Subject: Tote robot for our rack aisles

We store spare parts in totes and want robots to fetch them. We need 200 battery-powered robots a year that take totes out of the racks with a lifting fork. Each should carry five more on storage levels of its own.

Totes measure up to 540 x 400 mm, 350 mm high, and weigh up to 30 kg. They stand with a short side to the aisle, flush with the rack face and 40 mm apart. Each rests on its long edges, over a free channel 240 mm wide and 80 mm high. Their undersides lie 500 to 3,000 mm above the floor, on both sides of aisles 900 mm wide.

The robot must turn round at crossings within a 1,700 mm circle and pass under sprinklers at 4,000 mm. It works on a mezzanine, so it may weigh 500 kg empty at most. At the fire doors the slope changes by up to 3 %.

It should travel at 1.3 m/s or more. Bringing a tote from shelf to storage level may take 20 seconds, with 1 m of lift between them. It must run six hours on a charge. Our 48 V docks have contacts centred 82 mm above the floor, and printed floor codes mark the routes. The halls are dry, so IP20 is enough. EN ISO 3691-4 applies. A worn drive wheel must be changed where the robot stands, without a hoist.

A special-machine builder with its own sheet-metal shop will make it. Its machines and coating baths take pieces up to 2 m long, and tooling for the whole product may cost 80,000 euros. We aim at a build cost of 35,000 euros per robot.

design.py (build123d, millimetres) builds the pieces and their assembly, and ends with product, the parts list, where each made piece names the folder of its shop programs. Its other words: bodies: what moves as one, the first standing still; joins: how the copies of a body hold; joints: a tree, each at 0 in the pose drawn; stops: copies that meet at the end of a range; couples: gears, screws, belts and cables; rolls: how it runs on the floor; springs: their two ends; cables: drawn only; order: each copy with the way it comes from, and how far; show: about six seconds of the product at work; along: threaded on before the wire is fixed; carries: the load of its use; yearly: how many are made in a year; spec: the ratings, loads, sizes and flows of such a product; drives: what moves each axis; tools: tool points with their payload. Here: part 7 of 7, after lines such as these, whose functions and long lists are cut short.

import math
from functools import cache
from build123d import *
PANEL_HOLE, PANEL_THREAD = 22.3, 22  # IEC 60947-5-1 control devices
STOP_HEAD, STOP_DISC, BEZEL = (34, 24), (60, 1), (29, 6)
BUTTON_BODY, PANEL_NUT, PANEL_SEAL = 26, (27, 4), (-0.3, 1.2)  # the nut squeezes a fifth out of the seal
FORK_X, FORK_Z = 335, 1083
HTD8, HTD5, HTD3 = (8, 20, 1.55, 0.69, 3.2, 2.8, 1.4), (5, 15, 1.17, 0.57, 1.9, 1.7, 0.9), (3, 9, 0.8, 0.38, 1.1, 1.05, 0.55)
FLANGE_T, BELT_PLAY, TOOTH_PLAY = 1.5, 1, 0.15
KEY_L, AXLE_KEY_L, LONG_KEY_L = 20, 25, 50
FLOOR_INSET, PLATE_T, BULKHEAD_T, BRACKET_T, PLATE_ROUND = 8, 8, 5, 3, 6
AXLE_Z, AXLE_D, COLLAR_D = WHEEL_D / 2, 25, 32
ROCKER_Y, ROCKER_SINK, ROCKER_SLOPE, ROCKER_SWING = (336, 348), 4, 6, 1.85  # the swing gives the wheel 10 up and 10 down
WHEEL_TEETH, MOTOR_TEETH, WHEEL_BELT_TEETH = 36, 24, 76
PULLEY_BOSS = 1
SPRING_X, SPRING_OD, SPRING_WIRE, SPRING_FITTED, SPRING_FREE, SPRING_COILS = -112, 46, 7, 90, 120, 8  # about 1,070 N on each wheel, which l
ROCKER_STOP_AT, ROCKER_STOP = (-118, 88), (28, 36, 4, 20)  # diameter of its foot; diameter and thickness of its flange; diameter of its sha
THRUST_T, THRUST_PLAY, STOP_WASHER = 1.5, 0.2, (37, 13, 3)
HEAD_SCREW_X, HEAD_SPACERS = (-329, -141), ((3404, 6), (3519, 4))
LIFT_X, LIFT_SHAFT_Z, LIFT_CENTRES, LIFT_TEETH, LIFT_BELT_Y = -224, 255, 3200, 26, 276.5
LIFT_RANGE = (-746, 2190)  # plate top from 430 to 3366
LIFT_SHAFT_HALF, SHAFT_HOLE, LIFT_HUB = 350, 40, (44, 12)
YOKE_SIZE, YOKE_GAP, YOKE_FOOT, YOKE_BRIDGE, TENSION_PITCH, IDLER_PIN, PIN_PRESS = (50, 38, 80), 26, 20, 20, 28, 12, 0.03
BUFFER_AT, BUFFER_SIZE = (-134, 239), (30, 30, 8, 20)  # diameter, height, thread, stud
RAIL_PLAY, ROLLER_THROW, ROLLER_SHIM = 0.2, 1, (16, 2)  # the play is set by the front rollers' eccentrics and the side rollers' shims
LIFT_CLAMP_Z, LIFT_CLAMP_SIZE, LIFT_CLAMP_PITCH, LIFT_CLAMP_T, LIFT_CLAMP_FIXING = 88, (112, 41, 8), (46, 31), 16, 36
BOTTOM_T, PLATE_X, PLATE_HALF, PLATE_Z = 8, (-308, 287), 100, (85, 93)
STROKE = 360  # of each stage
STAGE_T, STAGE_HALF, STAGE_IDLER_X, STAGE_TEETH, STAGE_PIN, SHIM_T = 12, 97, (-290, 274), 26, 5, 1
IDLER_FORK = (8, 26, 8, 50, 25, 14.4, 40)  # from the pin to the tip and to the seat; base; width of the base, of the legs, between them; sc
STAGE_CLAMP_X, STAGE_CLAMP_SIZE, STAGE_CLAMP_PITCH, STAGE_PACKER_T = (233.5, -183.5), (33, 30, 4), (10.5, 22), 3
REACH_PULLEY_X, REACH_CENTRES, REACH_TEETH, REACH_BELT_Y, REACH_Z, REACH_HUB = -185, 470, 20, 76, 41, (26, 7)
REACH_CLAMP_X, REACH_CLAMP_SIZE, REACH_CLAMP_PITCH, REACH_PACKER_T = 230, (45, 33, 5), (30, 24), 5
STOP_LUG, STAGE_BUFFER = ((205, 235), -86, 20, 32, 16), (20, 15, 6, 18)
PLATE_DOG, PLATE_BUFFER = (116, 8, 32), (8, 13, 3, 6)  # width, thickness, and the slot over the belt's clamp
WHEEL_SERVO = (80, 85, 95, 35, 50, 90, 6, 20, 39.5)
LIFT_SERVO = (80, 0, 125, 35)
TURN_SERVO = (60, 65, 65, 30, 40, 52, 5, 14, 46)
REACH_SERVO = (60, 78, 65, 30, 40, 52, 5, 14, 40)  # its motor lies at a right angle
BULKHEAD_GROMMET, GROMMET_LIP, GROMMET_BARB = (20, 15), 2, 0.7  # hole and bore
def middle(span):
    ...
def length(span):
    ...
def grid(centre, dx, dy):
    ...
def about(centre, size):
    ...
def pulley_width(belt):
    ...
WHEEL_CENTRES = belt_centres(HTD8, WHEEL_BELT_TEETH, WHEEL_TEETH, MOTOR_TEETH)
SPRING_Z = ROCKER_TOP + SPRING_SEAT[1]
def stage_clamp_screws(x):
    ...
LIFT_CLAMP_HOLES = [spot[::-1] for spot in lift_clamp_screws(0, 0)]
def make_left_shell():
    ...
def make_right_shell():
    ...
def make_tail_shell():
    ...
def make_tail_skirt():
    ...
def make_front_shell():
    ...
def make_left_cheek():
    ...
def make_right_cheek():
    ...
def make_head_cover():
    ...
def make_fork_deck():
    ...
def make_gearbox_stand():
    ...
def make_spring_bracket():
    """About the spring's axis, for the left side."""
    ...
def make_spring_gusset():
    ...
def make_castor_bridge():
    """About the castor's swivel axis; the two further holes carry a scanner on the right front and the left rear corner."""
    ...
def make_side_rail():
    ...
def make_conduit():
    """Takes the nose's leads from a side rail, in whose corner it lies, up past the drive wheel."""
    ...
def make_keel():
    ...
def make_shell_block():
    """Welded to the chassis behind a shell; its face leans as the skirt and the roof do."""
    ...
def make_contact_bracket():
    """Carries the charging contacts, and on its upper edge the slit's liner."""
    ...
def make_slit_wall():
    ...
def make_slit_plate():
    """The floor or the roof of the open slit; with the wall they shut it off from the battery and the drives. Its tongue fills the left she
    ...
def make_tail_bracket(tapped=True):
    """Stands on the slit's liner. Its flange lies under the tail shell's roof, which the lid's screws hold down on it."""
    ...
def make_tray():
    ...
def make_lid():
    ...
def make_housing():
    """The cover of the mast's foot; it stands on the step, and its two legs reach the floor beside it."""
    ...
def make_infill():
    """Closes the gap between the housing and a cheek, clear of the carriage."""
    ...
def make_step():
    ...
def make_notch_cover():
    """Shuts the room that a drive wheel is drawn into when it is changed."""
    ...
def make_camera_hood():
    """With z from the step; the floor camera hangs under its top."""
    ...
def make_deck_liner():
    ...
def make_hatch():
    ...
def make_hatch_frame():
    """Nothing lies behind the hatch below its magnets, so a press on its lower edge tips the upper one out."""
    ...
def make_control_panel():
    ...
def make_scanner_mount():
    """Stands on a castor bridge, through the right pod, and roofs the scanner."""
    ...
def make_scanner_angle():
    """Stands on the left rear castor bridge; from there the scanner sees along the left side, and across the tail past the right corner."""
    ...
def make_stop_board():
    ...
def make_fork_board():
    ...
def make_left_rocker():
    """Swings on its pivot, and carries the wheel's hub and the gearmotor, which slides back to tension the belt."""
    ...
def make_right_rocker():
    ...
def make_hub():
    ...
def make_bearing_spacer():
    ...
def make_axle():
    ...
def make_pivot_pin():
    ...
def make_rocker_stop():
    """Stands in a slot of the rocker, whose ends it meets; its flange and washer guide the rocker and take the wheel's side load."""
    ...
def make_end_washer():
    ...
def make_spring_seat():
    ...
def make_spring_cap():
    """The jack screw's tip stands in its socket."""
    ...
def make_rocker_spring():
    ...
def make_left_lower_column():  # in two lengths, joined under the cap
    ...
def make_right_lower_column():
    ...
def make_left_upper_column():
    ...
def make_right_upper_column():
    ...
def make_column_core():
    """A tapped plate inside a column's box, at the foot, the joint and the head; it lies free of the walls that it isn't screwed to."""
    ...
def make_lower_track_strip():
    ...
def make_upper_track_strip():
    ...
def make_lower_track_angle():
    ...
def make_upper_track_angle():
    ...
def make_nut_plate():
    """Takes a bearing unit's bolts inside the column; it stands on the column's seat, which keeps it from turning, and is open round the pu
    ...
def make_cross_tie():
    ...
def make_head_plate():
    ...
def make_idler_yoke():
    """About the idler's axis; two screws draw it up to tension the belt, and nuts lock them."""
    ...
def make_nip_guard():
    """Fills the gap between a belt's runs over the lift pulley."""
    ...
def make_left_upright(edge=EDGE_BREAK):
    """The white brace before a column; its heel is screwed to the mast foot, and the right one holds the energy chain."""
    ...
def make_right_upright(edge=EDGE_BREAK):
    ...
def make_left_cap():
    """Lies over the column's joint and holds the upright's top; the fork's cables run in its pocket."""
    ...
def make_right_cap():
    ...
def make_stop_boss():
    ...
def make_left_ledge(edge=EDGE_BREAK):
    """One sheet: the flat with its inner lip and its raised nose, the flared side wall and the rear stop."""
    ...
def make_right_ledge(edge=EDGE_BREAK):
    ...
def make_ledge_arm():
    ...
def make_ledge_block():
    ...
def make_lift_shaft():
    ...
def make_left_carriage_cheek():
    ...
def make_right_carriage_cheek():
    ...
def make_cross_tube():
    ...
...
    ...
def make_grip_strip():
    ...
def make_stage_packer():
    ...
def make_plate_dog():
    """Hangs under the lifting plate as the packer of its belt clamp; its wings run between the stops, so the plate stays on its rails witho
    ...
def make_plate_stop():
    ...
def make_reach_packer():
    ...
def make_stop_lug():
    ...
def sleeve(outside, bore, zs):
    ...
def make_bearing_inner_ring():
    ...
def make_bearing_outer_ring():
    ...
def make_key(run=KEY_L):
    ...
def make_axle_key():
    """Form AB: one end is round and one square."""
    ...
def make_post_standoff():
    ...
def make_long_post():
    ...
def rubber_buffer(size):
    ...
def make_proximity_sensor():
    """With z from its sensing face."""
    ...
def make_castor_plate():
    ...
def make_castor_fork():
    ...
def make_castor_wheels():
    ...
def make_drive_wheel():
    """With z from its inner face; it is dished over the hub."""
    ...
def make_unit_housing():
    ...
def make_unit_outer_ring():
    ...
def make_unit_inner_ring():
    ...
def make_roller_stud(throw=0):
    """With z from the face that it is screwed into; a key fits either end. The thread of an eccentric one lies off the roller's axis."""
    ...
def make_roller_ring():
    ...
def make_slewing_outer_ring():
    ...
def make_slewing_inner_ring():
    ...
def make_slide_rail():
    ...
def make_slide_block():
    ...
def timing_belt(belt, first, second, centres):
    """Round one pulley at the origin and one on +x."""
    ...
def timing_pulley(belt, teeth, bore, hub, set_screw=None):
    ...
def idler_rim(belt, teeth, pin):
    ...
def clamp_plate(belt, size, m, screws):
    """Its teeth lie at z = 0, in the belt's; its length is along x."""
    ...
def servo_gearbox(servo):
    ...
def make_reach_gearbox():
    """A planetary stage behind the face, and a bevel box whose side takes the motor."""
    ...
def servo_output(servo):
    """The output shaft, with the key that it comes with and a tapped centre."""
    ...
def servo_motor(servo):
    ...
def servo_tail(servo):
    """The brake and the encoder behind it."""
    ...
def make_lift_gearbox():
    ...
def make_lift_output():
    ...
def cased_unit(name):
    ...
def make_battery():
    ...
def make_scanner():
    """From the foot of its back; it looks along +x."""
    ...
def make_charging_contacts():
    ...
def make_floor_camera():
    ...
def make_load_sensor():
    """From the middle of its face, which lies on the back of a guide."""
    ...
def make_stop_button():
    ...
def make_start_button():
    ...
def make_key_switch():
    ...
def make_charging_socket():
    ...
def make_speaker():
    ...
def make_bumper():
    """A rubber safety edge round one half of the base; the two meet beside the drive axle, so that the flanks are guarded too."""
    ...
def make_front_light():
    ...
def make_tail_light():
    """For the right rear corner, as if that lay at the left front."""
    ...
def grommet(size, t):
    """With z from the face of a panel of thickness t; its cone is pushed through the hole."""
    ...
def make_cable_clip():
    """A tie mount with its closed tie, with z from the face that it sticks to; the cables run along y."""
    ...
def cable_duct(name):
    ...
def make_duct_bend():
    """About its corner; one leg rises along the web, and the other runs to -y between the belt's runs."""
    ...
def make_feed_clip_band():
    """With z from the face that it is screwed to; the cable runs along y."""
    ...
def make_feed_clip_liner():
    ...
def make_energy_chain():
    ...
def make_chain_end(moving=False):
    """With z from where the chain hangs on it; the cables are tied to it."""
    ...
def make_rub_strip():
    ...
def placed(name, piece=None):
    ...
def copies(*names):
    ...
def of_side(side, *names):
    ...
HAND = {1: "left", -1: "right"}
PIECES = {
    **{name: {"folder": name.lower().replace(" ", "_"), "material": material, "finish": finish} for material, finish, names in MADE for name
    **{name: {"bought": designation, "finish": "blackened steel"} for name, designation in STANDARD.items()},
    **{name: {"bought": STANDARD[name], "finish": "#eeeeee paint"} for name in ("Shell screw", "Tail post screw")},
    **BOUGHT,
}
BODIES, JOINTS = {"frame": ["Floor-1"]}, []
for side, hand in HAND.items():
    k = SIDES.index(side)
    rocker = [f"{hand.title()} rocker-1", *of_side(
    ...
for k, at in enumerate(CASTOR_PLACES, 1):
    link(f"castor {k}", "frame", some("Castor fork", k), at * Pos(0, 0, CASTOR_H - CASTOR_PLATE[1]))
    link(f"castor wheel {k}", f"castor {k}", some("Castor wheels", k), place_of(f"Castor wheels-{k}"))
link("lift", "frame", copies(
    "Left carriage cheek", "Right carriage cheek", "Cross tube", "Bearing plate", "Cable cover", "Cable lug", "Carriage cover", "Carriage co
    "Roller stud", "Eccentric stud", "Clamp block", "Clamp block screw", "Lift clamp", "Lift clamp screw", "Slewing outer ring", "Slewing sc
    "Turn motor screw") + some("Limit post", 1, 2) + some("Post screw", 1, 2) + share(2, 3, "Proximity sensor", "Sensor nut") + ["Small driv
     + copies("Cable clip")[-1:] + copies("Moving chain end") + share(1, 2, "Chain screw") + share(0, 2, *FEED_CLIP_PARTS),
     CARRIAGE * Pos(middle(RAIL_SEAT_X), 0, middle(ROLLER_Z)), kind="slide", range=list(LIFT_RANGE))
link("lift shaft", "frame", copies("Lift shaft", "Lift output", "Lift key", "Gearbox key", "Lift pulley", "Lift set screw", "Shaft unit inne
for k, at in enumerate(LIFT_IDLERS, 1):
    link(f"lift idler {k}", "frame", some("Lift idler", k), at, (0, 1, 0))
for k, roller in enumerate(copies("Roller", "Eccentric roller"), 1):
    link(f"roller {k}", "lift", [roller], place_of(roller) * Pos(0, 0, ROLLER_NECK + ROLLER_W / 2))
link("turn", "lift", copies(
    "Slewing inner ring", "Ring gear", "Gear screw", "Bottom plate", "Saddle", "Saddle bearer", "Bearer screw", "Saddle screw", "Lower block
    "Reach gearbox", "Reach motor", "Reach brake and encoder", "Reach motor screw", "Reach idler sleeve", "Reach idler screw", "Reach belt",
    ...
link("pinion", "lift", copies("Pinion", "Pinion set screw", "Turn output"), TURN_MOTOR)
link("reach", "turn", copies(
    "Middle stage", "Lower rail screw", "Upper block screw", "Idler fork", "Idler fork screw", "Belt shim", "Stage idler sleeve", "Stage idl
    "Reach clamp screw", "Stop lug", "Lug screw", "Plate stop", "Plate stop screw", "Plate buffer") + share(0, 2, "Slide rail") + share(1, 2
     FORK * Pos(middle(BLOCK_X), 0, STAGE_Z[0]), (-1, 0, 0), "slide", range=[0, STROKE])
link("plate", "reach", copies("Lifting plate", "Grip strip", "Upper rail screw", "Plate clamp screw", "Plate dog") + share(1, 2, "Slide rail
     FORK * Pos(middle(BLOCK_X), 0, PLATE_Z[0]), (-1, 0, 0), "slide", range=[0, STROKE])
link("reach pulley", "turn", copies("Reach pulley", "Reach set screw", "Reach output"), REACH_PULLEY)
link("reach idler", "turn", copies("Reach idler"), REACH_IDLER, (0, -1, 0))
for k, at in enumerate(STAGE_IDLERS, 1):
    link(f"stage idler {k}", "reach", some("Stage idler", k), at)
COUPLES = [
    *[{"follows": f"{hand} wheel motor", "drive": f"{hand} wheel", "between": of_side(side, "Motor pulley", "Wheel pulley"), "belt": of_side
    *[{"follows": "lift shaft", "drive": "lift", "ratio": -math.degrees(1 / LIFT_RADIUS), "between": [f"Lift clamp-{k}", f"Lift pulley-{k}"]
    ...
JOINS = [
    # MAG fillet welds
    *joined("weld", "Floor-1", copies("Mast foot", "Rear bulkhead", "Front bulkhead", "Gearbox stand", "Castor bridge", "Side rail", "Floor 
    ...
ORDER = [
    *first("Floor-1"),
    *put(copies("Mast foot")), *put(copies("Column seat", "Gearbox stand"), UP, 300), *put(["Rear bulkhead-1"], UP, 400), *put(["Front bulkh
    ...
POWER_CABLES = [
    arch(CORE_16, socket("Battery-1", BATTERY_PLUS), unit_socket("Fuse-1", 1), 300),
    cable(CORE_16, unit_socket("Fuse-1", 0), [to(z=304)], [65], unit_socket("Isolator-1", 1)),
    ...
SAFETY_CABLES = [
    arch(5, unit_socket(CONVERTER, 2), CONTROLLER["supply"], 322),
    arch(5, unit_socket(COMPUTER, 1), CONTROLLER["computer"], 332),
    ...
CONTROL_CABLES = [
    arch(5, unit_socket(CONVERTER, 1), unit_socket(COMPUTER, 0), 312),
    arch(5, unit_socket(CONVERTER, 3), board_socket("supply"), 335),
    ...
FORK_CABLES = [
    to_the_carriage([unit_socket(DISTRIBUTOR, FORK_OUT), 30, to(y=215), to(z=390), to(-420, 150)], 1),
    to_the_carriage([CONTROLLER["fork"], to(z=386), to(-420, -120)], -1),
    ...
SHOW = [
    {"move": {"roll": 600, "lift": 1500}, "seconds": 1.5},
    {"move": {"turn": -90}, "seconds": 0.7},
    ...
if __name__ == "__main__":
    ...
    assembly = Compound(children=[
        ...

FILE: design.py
        *placed("Gearbox stand", make_gearbox_stand()),  # Gearbox stand
        *placed("Spring bracket", make_spring_bracket()),  # Spring bracket
        *placed("Spring gusset", make_spring_gusset()),  # Spring gusset
        *placed("Castor bridge", make_castor_bridge()),  # Castor bridge
        *placed("Side rail", make_side_rail()),  # Side rail
        *placed("Conduit", make_conduit()),  # Conduit
        *placed("Keel", make_keel()),  # Keel
        *placed("Castor plate", make_castor_plate()),  # Castor plate
        *placed("Castor fork", make_castor_fork()),  # Castor fork
        *placed("Castor wheels", make_castor_wheels()),  # Castor wheels
        *placed("Castor screw"),  # Castor screw
        *placed("Pivot pin", make_pivot_pin()),  # Pivot pin
        *placed("Pivot nut"),  # Pivot nut
        *placed("Left rocker", make_left_rocker()),  # Left rocker
        *placed("Right rocker", make_right_rocker()),  # Right rocker
        *placed("Hub", make_hub()),  # Hub
        *placed("Axle hub screw"),  # Axle hub screw
        *placed("Pivot hub screw"),  # Pivot hub screw
        *placed("Bearing inner ring", make_bearing_inner_ring()),  # Bearing inner ring
        *placed("Bearing outer ring", make_bearing_outer_ring()),  # Bearing outer ring
        *placed("Bearing spacer", make_bearing_spacer()),  # Bearing spacer
        *placed("Axle", make_axle()),  # Axle
        *placed("Axle key", make_axle_key()),  # Axle key
        *placed("Drive wheel", make_drive_wheel()),  # Drive wheel
        *placed("Wheel screw"),  # Wheel screw
        *placed("Wheel pulley", timing_pulley(HTD8, WHEEL_TEETH, AXLE_D, (COLLAR_D, PULLEY_BOSS))),  # Wheel pulley
        *placed("Motor pulley", timing_pulley(HTD8, MOTOR_TEETH, WHEEL_SERVO[7], (COLLAR_D, PULLEY_BOSS))),  # Motor pulley
        *placed("Wheel belt", timing_belt(HTD8, WHEEL_TEETH, MOTOR_TEETH, WHEEL_CENTRES)),  # Wheel belt
        *placed("End washer", make_end_washer()),  # End washer
        *placed("End screw"),  # End screw
        *placed("Wheel gearbox", servo_gearbox(WHEEL_SERVO)),  # Wheel gearbox
        *placed("Wheel motor", servo_motor(WHEEL_SERVO)),  # Wheel motor
        *placed("Wheel brake and encoder", servo_tail(WHEEL_SERVO)),  # Wheel brake and encoder
        *placed("Wheel output", servo_output(WHEEL_SERVO)),  # Wheel output
        *placed("Wheel motor screw"),  # Wheel motor screw
        *placed("Seat stud"),  # Seat stud
        *placed("Spring seat", make_spring_seat()),  # Spring seat
        *placed("Rocker spring", make_rocker_spring()),  # Rocker spring
        *placed("Spring cap", make_spring_cap()),  # Spring cap
        *placed("Spring screw"),  # Spring screw
        *placed("Spring nut"),  # Spring nut
        *placed("Rocker stop", make_rocker_stop()),  # Rocker stop
        *placed("Thrust washer", sleeve(ROCKER_STOP[1], ROCKER_STOP[3] + THRUST_PLAY, (0, THRUST_T))),  # Thrust washer
        *placed("Stop washer", sleeve(*STOP_WASHER[:2], (0, STOP_WASHER[2]))),  # Stop washer
        *placed("Rocker stop screw"),  # Rocker stop screw
        *placed("Left lower column", make_left_lower_column()),  # Left lower column
        *placed("Right lower column", make_right_lower_column()),  # Right lower column
        *placed("Left upper column", make_left_upper_column()),  # Left upper column
        *placed("Right upper column", make_right_upper_column()),  # Right upper column
        *placed("Column core", make_column_core()),  # Column core
        *placed("Holding screw"),  # Holding screw
        *placed("Rail dowel"),  # Rail dowel
        *placed("Lower track strip", make_lower_track_strip()),  # Lower track strip
        *placed("Lower track angle", make_lower_track_angle()),  # Lower track angle
        *placed("Upper track strip", make_upper_track_strip()),  # Upper track strip
        *placed("Upper track angle", make_upper_track_angle()),  # Upper track angle
        *placed("Lower track screw"),  # Lower track screw
        *placed("Upper track screw"),  # Upper track screw
        *placed("Foot screw"),  # Foot screw
        *placed("Core screw"),  # Core screw
        *placed("Cross tie", make_cross_tie()),  # Cross tie
        *placed("Tie screw"),  # Tie screw
        *placed("Head plate", make_head_plate()),  # Head plate
        *placed("Head plate screw"),  # Head plate screw
        *placed("Head cover", make_head_cover()),  # Head cover
        *placed("Long spacer", sleeve(6, 3.2, (0, HEAD_SPACERS[0][1]))),  # Long spacer
        *placed("Short spacer", sleeve(6, 3.2, (0, HEAD_SPACERS[1][1]))),  # Short spacer
        *placed("Low head screw"),  # Low head screw
        *placed("High head screw"),  # High head screw
        *placed("Left upright", make_left_upright()),  # Left upright
        *placed("Right upright", make_right_upright()),  # Right upright
        *placed("Upright screw"),  # Upright screw
        *placed("Brace nut"),  # Brace nut
        *placed("Left cap", make_left_cap()),  # Left cap
        *placed("Right cap", make_right_cap()),  # Right cap
        *placed("Cap screw"),  # Cap screw
        *placed("Brace screw"),  # Brace screw
        *placed("Stop boss", make_stop_boss()),  # Stop boss
        *placed("Boss screw"),  # Boss screw
        *placed("Left ledge", make_left_ledge()),  # Left ledge
        *placed("Right ledge", make_right_ledge()),  # Right ledge
        *placed("Ledge arm", make_ledge_arm()),  # Ledge arm
        *placed("Ledge block", make_ledge_block()),  # Ledge block
        *placed("Ledge screw"),  # Ledge screw
        *placed("Lift gearbox", make_lift_gearbox()),  # Lift gearbox
        *placed("Lift motor", servo_motor(LIFT_SERVO)),  # Lift motor
        *placed("Lift brake and encoder", servo_tail(LIFT_SERVO)),  # Lift brake and encoder
        *placed("Lift output", make_lift_output()),  # Lift output
        *placed("Gearbox screw"),  # Gearbox screw
        *placed("Lift shaft", make_lift_shaft()),  # Lift shaft
        *placed("Lift key", make_key()),  # Lift key
        *placed("Gearbox key", make_key(LONG_KEY_L)),  # Gearbox key
        *placed("Lift pulley", timing_pulley(HTD8, LIFT_TEETH, AXLE_D, LIFT_HUB, 6)),  # Lift pulley
        *placed("Lift set screw"),  # Lift set screw
        *placed("Shaft unit housing", make_unit_housing()),  # Shaft unit housing
        *placed("Shaft unit outer ring", make_unit_outer_ring()),  # Shaft unit outer ring
        *placed("Shaft unit inner ring", make_unit_inner_ring()),  # Shaft unit inner ring
        *placed("Unit bolt"),  # Unit bolt
        *placed("Unit washer"),  # Unit washer
        *placed("Nut plate", make_nut_plate()),  # Nut plate
        *placed("Idler yoke", make_idler_yoke()),  # Idler yoke
        *placed("Lift idler", idler_rim(HTD8, LIFT_TEETH, IDLER_PIN)),  # Lift idler
        *placed("Lift idler sleeve", sleeve(2 * IDLER_PIN, IDLER_PIN, about(0, YOKE_GAP - 0.1))),  # Lift idler sleeve
        *placed("Lift idler pin"),  # Lift idler pin
        *placed("Tension screw"),  # Tension screw
        *placed("Lock nut"),  # Lock nut
        *placed("Lift belt", timing_belt(HTD8, LIFT_TEETH, LIFT_TEETH, LIFT_CENTRES)),  # Lift belt
        *placed("Lift buffer", rubber_buffer(BUFFER_SIZE)),  # Lift buffer
        *placed("Buffer nut"),  # Buffer nut
        *placed("Nip guard", make_nip_guard()),  # Nip guard
        *placed("Guard screw"),  # Guard screw
        *placed("Sensor angle", make_sensor_angle()),  # Sensor angle
        *placed("Sensor angle screw"),  # Sensor angle screw
        *placed("Proximity sensor", make_proximity_sensor()),  # Proximity sensor
        *placed("Sensor nut"),  # Sensor nut
        *placed("Left carriage cheek", make_left_carriage_cheek()),  # Left carriage cheek
        *placed("Right carriage cheek", make_right_carriage_cheek()),  # Right carriage cheek
        *placed("Cross tube", make_cross_tube()),  # Cross tube
        *placed("Bearing plate", make_bearing_plate()),  # Bearing plate
        *placed("Cable cover", make_cable_cover()),  # Cable cover
        *placed("Cable lug", make_cable_lug()),  # Cable lug
        *placed("Carriage cover", make_carriage_cover()),  # Carriage cover
        *placed("Carriage cover screw"),  # Carriage cover screw
        *placed("Roller block", make_roller_block()),  # Roller block
        *placed("Roller shim", make_roller_shim()),  # Roller shim
        *placed("Roller block screw"),  # Roller block screw
        *placed("Roller stud", make_roller_stud()),  # Roller stud
        *placed("Roller", make_roller_ring()),  # Roller
        *placed("Eccentric stud", make_roller_stud(ROLLER_THROW)),  # Eccentric stud
        *placed("Eccentric roller", make_roller_ring()),  # Eccentric roller
        *placed("Clamp block", make_clamp_block()),  # Clamp block
        *placed("Clamp block screw"),  # Clamp block screw
        *placed("Lift clamp", clamp_plate(HTD8, LIFT_CLAMP_SIZE, 5, LIFT_CLAMP_HOLES)),  # Lift clamp
        *placed("Lift clamp screw"),  # Lift clamp screw
        *placed("Slewing outer ring", make_slewing_outer_ring()),  # Slewing outer ring
        *placed("Slewing inner ring", make_slewing_inner_ring()),  # Slewing inner ring
        *placed("Slewing screw"),  # Slewing screw
        *placed("Turn gearbox", servo_gearbox(TURN_SERVO)),  # Turn gearbox
        *placed("Turn motor", servo_motor(TURN_SERVO)),  # Turn motor
        *placed("Turn brake and encoder", servo_tail(TURN_SERVO)),  # Turn brake and encoder
        *placed("Turn output", servo_output(TURN_SERVO)),  # Turn output
        *placed("Turn motor screw"),  # Turn motor screw
        *placed("Pinion", make_pinion()),  # Pinion
        *placed("Pinion set screw"),  # Pinion set screw
        *placed("Ring gear", make_ring_gear()),  # Ring gear
        *placed("Gear screw"),  # Gear screw
        *placed("Limit post", make_limit_post()),  # Limit post
        *placed("Post screw"),  # Post screw
        *placed("Bottom plate", make_bottom_plate()),  # Bottom plate
        *placed("Saddle", make_saddle()),  # Saddle
        *placed("Saddle bearer", make_saddle_bearer()),  # Saddle bearer
        *placed("Bearer screw"),  # Bearer screw
        *placed("Saddle screw"),  # Saddle screw
        *placed("Slide rail", make_slide_rail()),  # Slide rail
        *placed("Slide block", make_slide_block()),  # Slide block
        *placed("Lower block screw"),  # Lower block screw
        *placed("Upper block screw"),  # Upper block screw
        *placed("Lower rail screw"),  # Lower rail screw
        *placed("Upper rail screw"),  # Upper rail screw
        *placed("Middle stage", make_middle_stage()),  # Middle stage
        *placed("Lifting plate", make_lifting_plate()),  # Lifting plate
        *placed("Grip strip", make_grip_strip()),  # Grip strip
        *placed("Idler fork", make_idler_fork()),  # Idler fork
        *placed("Idler fork screw"),  # Idler fork screw
        *placed("Stage idler", idler_rim(HTD3, STAGE_TEETH, STAGE_PIN)),  # Stage idler
        *placed("Stage idler sleeve", sleeve(2 * STAGE_PIN, STAGE_PIN + 0.1, about(0, IDLER_FORK[5]))),  # Stage idler sleeve
        *placed("Stage idler screw"),  # Stage idler screw
        *placed("Belt shim", make_belt_shim()),  # Belt shim
        *placed("Stage belt", timing_belt(HTD3, STAGE_TEETH, STAGE_TEETH, length(STAGE_IDLER_X))),  # Stage belt
        *placed("Stage clamp", clamp_plate(HTD3, STAGE_CLAMP_SIZE, 3, stage_clamp_screws(0))),  # Stage clamp
        *placed("Stage packer", make_stage_packer()),  # Stage packer
        *placed("Plate dog", make_plate_dog()),  # Plate dog
        *placed("Plate stop", make_plate_stop()),  # Plate stop
        *placed("Plate stop screw"),  # Plate stop screw
        *placed("Plate buffer", rubber_buffer(PLATE_BUFFER)),  # Plate buffer
        *placed("Plate clamp screw"),  # Plate clamp screw
        *placed("Anchor screw"),  # Anchor screw
        *placed("Reach clamp", clamp_plate(HTD5, REACH_CLAMP_SIZE, 3, grid((0, 0), *REACH_CLAMP_PITCH))),  # Reach clamp
        *placed("Reach packer", make_reach_packer()),  # Reach packer
        *placed("Reach clamp screw"),  # Reach clamp screw
        *placed("Stop lug", make_stop_lug()),  # Stop lug
        *placed("Lug screw"),  # Lug screw
        *placed("Motor angle", make_motor_angle()),  # Motor angle
        *placed("Small angle", make_small_angle()),  # Small angle
        *placed("Angle screw"),  # Angle screw
        *placed("Reach gearbox", make_reach_gearbox()),  # Reach gearbox
        *placed("Reach motor", servo_motor(REACH_SERVO)),  # Reach motor
        *placed("Reach brake and encoder", servo_tail(REACH_SERVO)),  # Reach brake and encoder
        *placed("Reach output", servo_output(REACH_SERVO)),  # Reach output
        *placed("Reach motor screw"),  # Reach motor screw
        *placed("Reach pulley", timing_pulley(HTD5, REACH_TEETH, REACH_SERVO[7], REACH_HUB, 4)),  # Reach pulley
        *placed("Reach set screw"),  # Reach set screw
        *placed("Reach idler", idler_rim(HTD5, REACH_TEETH, 6)),  # Reach idler
        *placed("Reach idler sleeve", sleeve(12, 6.1, about(0, pulley_width(HTD5) + 2 * BELT_PLAY))),  # Reach idler sleeve
        *placed("Reach idler screw"),  # Reach idler screw
        *placed("Idler block", make_idler_block()),  # Idler block
        *placed("Idler block washer"),  # Idler block washer
        *placed("Idler block screw"),  # Idler block screw
        *placed("Jack block", make_jack_block()),  # Jack block
        *placed("Jack block screw"),  # Jack block screw
        *placed("Belt jack screw"),  # Belt jack screw
        *placed("Belt jack nut"),  # Belt jack nut
        *placed("Cable bridge", make_cable_bridge()),  # Cable bridge
        *placed("Cable bridge screw"),  # Cable bridge screw
        *placed("Reach belt", timing_belt(HTD5, REACH_TEETH, REACH_TEETH, REACH_CENTRES)),  # Reach belt
        *placed("Stage buffer", rubber_buffer(STAGE_BUFFER)),  # Stage buffer
        *placed("Deck post", make_long_post()),  # Deck post
        *placed("Fork deck", make_fork_deck()),  # Fork deck
        *placed("Deck screw"),  # Deck screw
        *placed("Load stop", make_load_stop()),  # Load stop
        *placed("Load stop screw"),  # Load stop screw
        *placed("Rest pad", make_rest_pad()),  # Rest pad
        *placed("Left side panel", make_left_side_panel()),  # Left side panel
        *placed("Right side panel", make_right_side_panel()),  # Right side panel
        *placed("Panel screw"),  # Panel screw
        *placed("Left guide", make_left_guide()),  # Left guide
        *placed("Right guide", make_right_guide()),  # Right guide
        *placed("Clinch nut"),  # Clinch nut
        *placed("Guide screw"),  # Guide screw
        *placed("Rub strip", make_rub_strip()),  # Rub strip
        *placed("Load sensor", make_load_sensor()),  # Load sensor
        *placed("Load sensor screw"),  # Load sensor screw
        *placed("Battery", make_battery()),  # Battery
        *placed("Battery screw"),  # Battery screw
        *placed("Tray", make_tray()),  # Tray
        *placed("Contact bracket", make_contact_bracket()),  # Contact bracket
        *placed("Slit plate", make_slit_plate()),  # Slit plate
        *placed("Slit wall", make_slit_wall()),  # Slit wall
        *placed("Tail bracket", make_tail_bracket()),  # Tail bracket
        *placed("Tail post", make_long_post()),  # Tail post
        *placed("Floor screw"),  # Floor screw
        *placed("Servo drive", cased_unit("Servo drive")),  # Servo drive
        *placed("Converter", cased_unit("Converter")),  # Converter
        *placed("Computer", cased_unit("Computer")),  # Computer
        *placed("Safety controller", cased_unit("Safety controller")),  # Safety controller
        *placed("Contactor", cased_unit("Contactor")),  # Contactor
        *placed("Fuse", cased_unit("Fuse")),  # Fuse
        *placed("Logic fuse", cased_unit("Logic fuse")),  # Logic fuse
        *placed("Charge relay", cased_unit("Charge relay")),  # Charge relay
        *placed("Distributor", cased_unit("Distributor")),  # Distributor
        *placed("Distributor screw"),  # Distributor screw
        *placed("Brake resistor", cased_unit("Brake resistor")),  # Brake resistor
        *placed("Isolator", cased_unit("Isolator")),  # Isolator
        *placed("Small drive", cased_unit("Small drive")),  # Small drive
        *placed("Fork camera", cased_unit("Fork camera")),  # Fork camera
        *placed("Fork sensor", cased_unit("Fork sensor")),  # Fork sensor
        *placed("Home switch", cased_unit("Home switch")),  # Home switch
        *placed("Release unit", cased_unit("Release unit")),  # Release unit
        *placed("Release unit screw"),  # Release unit screw
        *placed("Tray screw"),  # Tray screw
        *placed("Unit screw"),  # Unit screw
        *placed("Stop board", make_stop_board()),  # Stop board
        *placed("Fork board", make_fork_board()),  # Fork board
        *placed("Board post", make_post_standoff()),  # Board post
        *placed("Board screw"),  # Board screw
        *placed("Scanner", make_scanner()),  # Scanner
        *placed("Charging contacts", make_charging_contacts()),  # Charging contacts
        *placed("Tail device screw"),  # Tail device screw
        *placed("Scanner angle", make_scanner_angle()),  # Scanner angle
        *placed("Scanner angle screw"),  # Scanner angle screw
        *placed("Scanner mount", make_scanner_mount()),  # Scanner mount
        *placed("Scanner screw"),  # Scanner screw
        *placed("Mount screw"),  # Mount screw
        *placed("Floor camera", make_floor_camera()),  # Floor camera
        *placed("Camera screw"),  # Camera screw
        *placed("Bulkhead grommet", grommet(BULKHEAD_GROMMET, BULKHEAD_T)),  # Bulkhead grommet
        *placed("Energy chain", make_energy_chain()),  # Energy chain
        *placed("Chain end", make_chain_end()),  # Chain end
        *placed("Moving chain end", make_chain_end(moving=True)),  # Moving chain end
        *placed("Chain screw"),  # Chain screw
        *placed("Cable clip", make_cable_clip()),  # Cable clip
        *placed("Long duct", cable_duct("Long duct")),  # Long duct
        *placed("Short duct", cable_duct("Short duct")),  # Short duct
        *placed("Duct bend", make_duct_bend()),  # Duct bend
        *placed("Feed clip band", make_feed_clip_band()),  # Feed clip band
        *placed("Feed clip liner", make_feed_clip_liner()),  # Feed clip liner
        *placed("Feed clip screw"),  # Feed clip screw
        *placed("Stop disc", sleeve(STOP_DISC[0], PANEL_HOLE, (0, STOP_DISC[1]))),  # Stop disc
        *placed("Stop button", make_stop_button()),  # Stop button
        *placed("Key switch", make_key_switch()),  # Key switch
        *placed("Start button", make_start_button()),  # Start button
        *placed("Speaker", make_speaker()),  # Speaker
        *placed("Panel seal", sleeve(BEZEL[0], PANEL_HOLE, PANEL_SEAL)),  # Panel seal
        *placed("Release button", make_start_button()),  # Release button
        *placed("Charging socket", make_charging_socket()),  # Charging socket
        *placed("Panel nut", sleeve(PANEL_NUT[0], PANEL_THREAD, (0, PANEL_NUT[1]))),  # Panel nut
        *placed("Left shell", make_left_shell()),  # Left shell
        *placed("Right shell", make_right_shell()),  # Right shell
        *placed("Tail shell", make_tail_shell()),  # Tail shell
        *placed("Tail post screw"),  # Tail post screw
        *placed("Tail skirt", make_tail_skirt()),  # Tail skirt
        *placed("Front shell", make_front_shell()),  # Front shell
        *placed("Left cheek", make_left_cheek()),  # Left cheek
        *placed("Right cheek", make_right_cheek()),  # Right cheek
        *placed("Shell block", make_shell_block()),  # Shell block
        *placed("Shell screw"),  # Shell screw
        *placed("Bumper", make_bumper()),  # Bumper
        *placed("Front light", make_front_light()),  # Front light
        *placed("Tail light", make_tail_light()),  # Tail light
        *placed("Hatch frame", make_hatch_frame()),  # Hatch frame
        *placed("Hatch magnet"),  # Hatch magnet
        *placed("Hatch", make_hatch()),  # Hatch
        *placed("Control panel", make_control_panel()),  # Control panel
        *placed("Lid", make_lid()),  # Lid
        *placed("Housing", make_housing()),  # Housing
        *placed("Infill", make_infill()),  # Infill
        *placed("Step", make_step()),  # Step
        *placed("Notch cover", make_notch_cover()),  # Notch cover
        *placed("Notch cover screw"),  # Notch cover screw
        *placed("Camera hood", make_camera_hood()),  # Camera hood
        *placed("Hood screw"),  # Hood screw
        *placed("Deck liner", make_deck_liner()),  # Deck liner
        *placed("Lid screw"),  # Lid screw
        *placed("Tail lid screw"),  # Tail lid screw
        *placed("Infill screw"),  # Infill screw
        *placed("Step screw"),  # Step screw
    ])

product = {
    "name": "Case-handling warehouse robot with a lifting fork",
    "yearly": 200,
    "pieces": PIECES,

    "bodies": BODIES,
    "joins": JOINS,
    "joints": JOINTS,
    "couples": COUPLES,
    "stops": [
        {"joint": "lift", "at": LIFT_RANGE[0], "between": ["Left carriage cheek-1", "Lift buffer-1"]},
        {"joint": "lift", "at": LIFT_RANGE[1], "between": ["Left carriage cheek-1", "Lift buffer-3"]},
        {"joint": "reach", "at": 0, "between": ["Stop lug-1", "Stage buffer-1"]},
        {"joint": "reach", "at": STROKE, "between": ["Stop lug-1", "Stage buffer-2"]},
        {"joint": "plate", "at": 0, "between": ["Plate dog-1", "Plate buffer-1"]},
        {"joint": "plate", "at": STROKE, "between": ["Plate dog-1", "Plate buffer-3"]},
    ],
    "springs": [{"copy": f"Rocker spring-{k}", "from": [f"{hand} rocker", [SPRING_X, side * middle(ROCKER_Y), SPRING_Z]],
                 "to": ["frame", [SPRING_X, side * middle(ROCKER_Y), SPRING_Z + SPRING_FITTED]]} for k, (side, hand) in enumerate(HAND.items(), 1)],
    "rolls": {"along": [1, 0, 0], "wheels": [["left wheel", "Drive wheel-1"], ["right wheel", "Drive wheel-2"], *[[f"castor wheel {k}", f"Castor wheels-{k}"] for k in (1, 2, 3, 4)]]},
    "drives": [
        *[{"joint": f"{hand} wheel", "by": of_side(side, "Wheel gearbox", "Wheel output"), "rated": 32, "peak": 64, "speed": 1200, "brake": True} for side, hand in HAND.items()],
        {"joint": "lift", "by": ["Lift gearbox-1", "Lift output-1"], "rated": 1690, "peak": 3600, "speed": 520, "brake": True},
        {"joint": "turn", "by": ["Turn gearbox-1", "Turn output-1"], "rated": 65, "peak": 150, "speed": 140, "brake": True},
        {"joint": "reach", "by": ["Reach gearbox-1", "Reach output-1"], "rated": 350, "peak": 500, "speed": 500, "brake": True},
    ],
    "tools": [{"on": "Lifting plate-1", "at": [FORK_X + middle(PLATE_X), 0, FORK_Z + PLATE_Z[1]], "payload_kg": 30}],
    "carries": [{"on": ["Lifting plate-1"], "newtons": 300}, {"on": copies("Left ledge", "Right ledge"), "newtons": 1500}],
    # 48 V: battery, 80 A fuse, isolator, contactor and the distributor's plus bar, and back from its minus bar, in single cores of 16 mm2 (70 A rated).
    # From the distributor each drive has its own fused feed: lift 32 A (2 x 4 mm2), wheels 25 A each (2 x 2.5 mm2), fork 15 A (2 x 1.5 mm2).
    # The converter hangs on the isolator by a 10 A fuse, and the key switches it by its enable input: with the key off the logic draws nothing.
    # Charging: contacts, 40 A fuse and relay, battery (2 x 6 mm2 and a pilot core). The dock feeds the relay's coil through the pilot contact, so a dead robot charges too; the computer reads
    # the relay's auxiliary contact, and the battery's management by CAN. The socket in the tail takes a hand charger of 10 A (2 x 1.5 mm2) to the fused tap on the relay's battery side.
    # Lift (24 A, 50 A peak; 4 x 4 mm2) and wheels (18 A, 36 A peak; 4 x 2.5 mm2) each have a power cable and one for encoder and brake from their drive; the lift drive has the brake resistor.
    # The control cable (24 V, CAN) runs from the computer through these three drives to the safety controller. From there the fork's control cable (24 V, CAN, its own two torque-off channels,
    # and both outputs of the turn's and the reach's home sensors) and the fork's feed go as flat cables through the energy chain to the turn drive (turn motor 5 A, 12 A peak; encoder, brake),
    # and as one hybrid torsion cable to the reach drive (reach motor 5 A, 7 A peak; encoder, brake) and the fork board. Each home sensor's outputs are only wired through its drive's plugs.
    # 24 V 10 A, converter: the computer (floor camera, start button, speaker), the safety controller, the release unit, and the stop board, which chains the buttons and switches the four lights.
    # The safety controller reads both loops of the three stop buttons, two scanners, two bumpers, the lift's two sensors, both home sensors, the release button, and the sin/cos signals of the
    # wheels' and the lift's encoders, each on its own cable. It has a pair of torque-off channels for the wheels, one for the lift and one for the fork; opening a pair drops those brakes.
    # It picks the scanners' fields by the wheels' speeds, to 1.5 m/s. At a stop it watches the wheels' ramp of 1.2 m/s2 (0.94 m) and opens their pair at its end, or at once if they leave it;
    # the lift's and the fork's open at once, and last the contactor, whose mirror contact it reads back. Past a lift sensor it allows 80 mm/s toward the buffer.
    # With the reach not home it allows no travel, and the lift 80 mm/s over a pick's 60; with the turn not home, travel at 0.3 m/s.
    # Release unit, 24 V 3 A from its own buffer battery: while the button in the tail is held, the controller keeps all torque off and the unit lifts both wheels' brakes, even with a flat battery.
    # Fork board, 24 V 0.5 A and 5 V 50 mA from its regulator: the fork camera, the tote sensor and both load sensors.
    "cables": POWER_CABLES + SAFETY_CABLES + CONTROL_CABLES + FORK_CABLES,
    "order": ORDER,
    "show": SHOW,
    "spec": {"grams": 440000, "size": [1500, 800, 3580], "volts": 48, "run_hours": 6, "ip": 20},
}
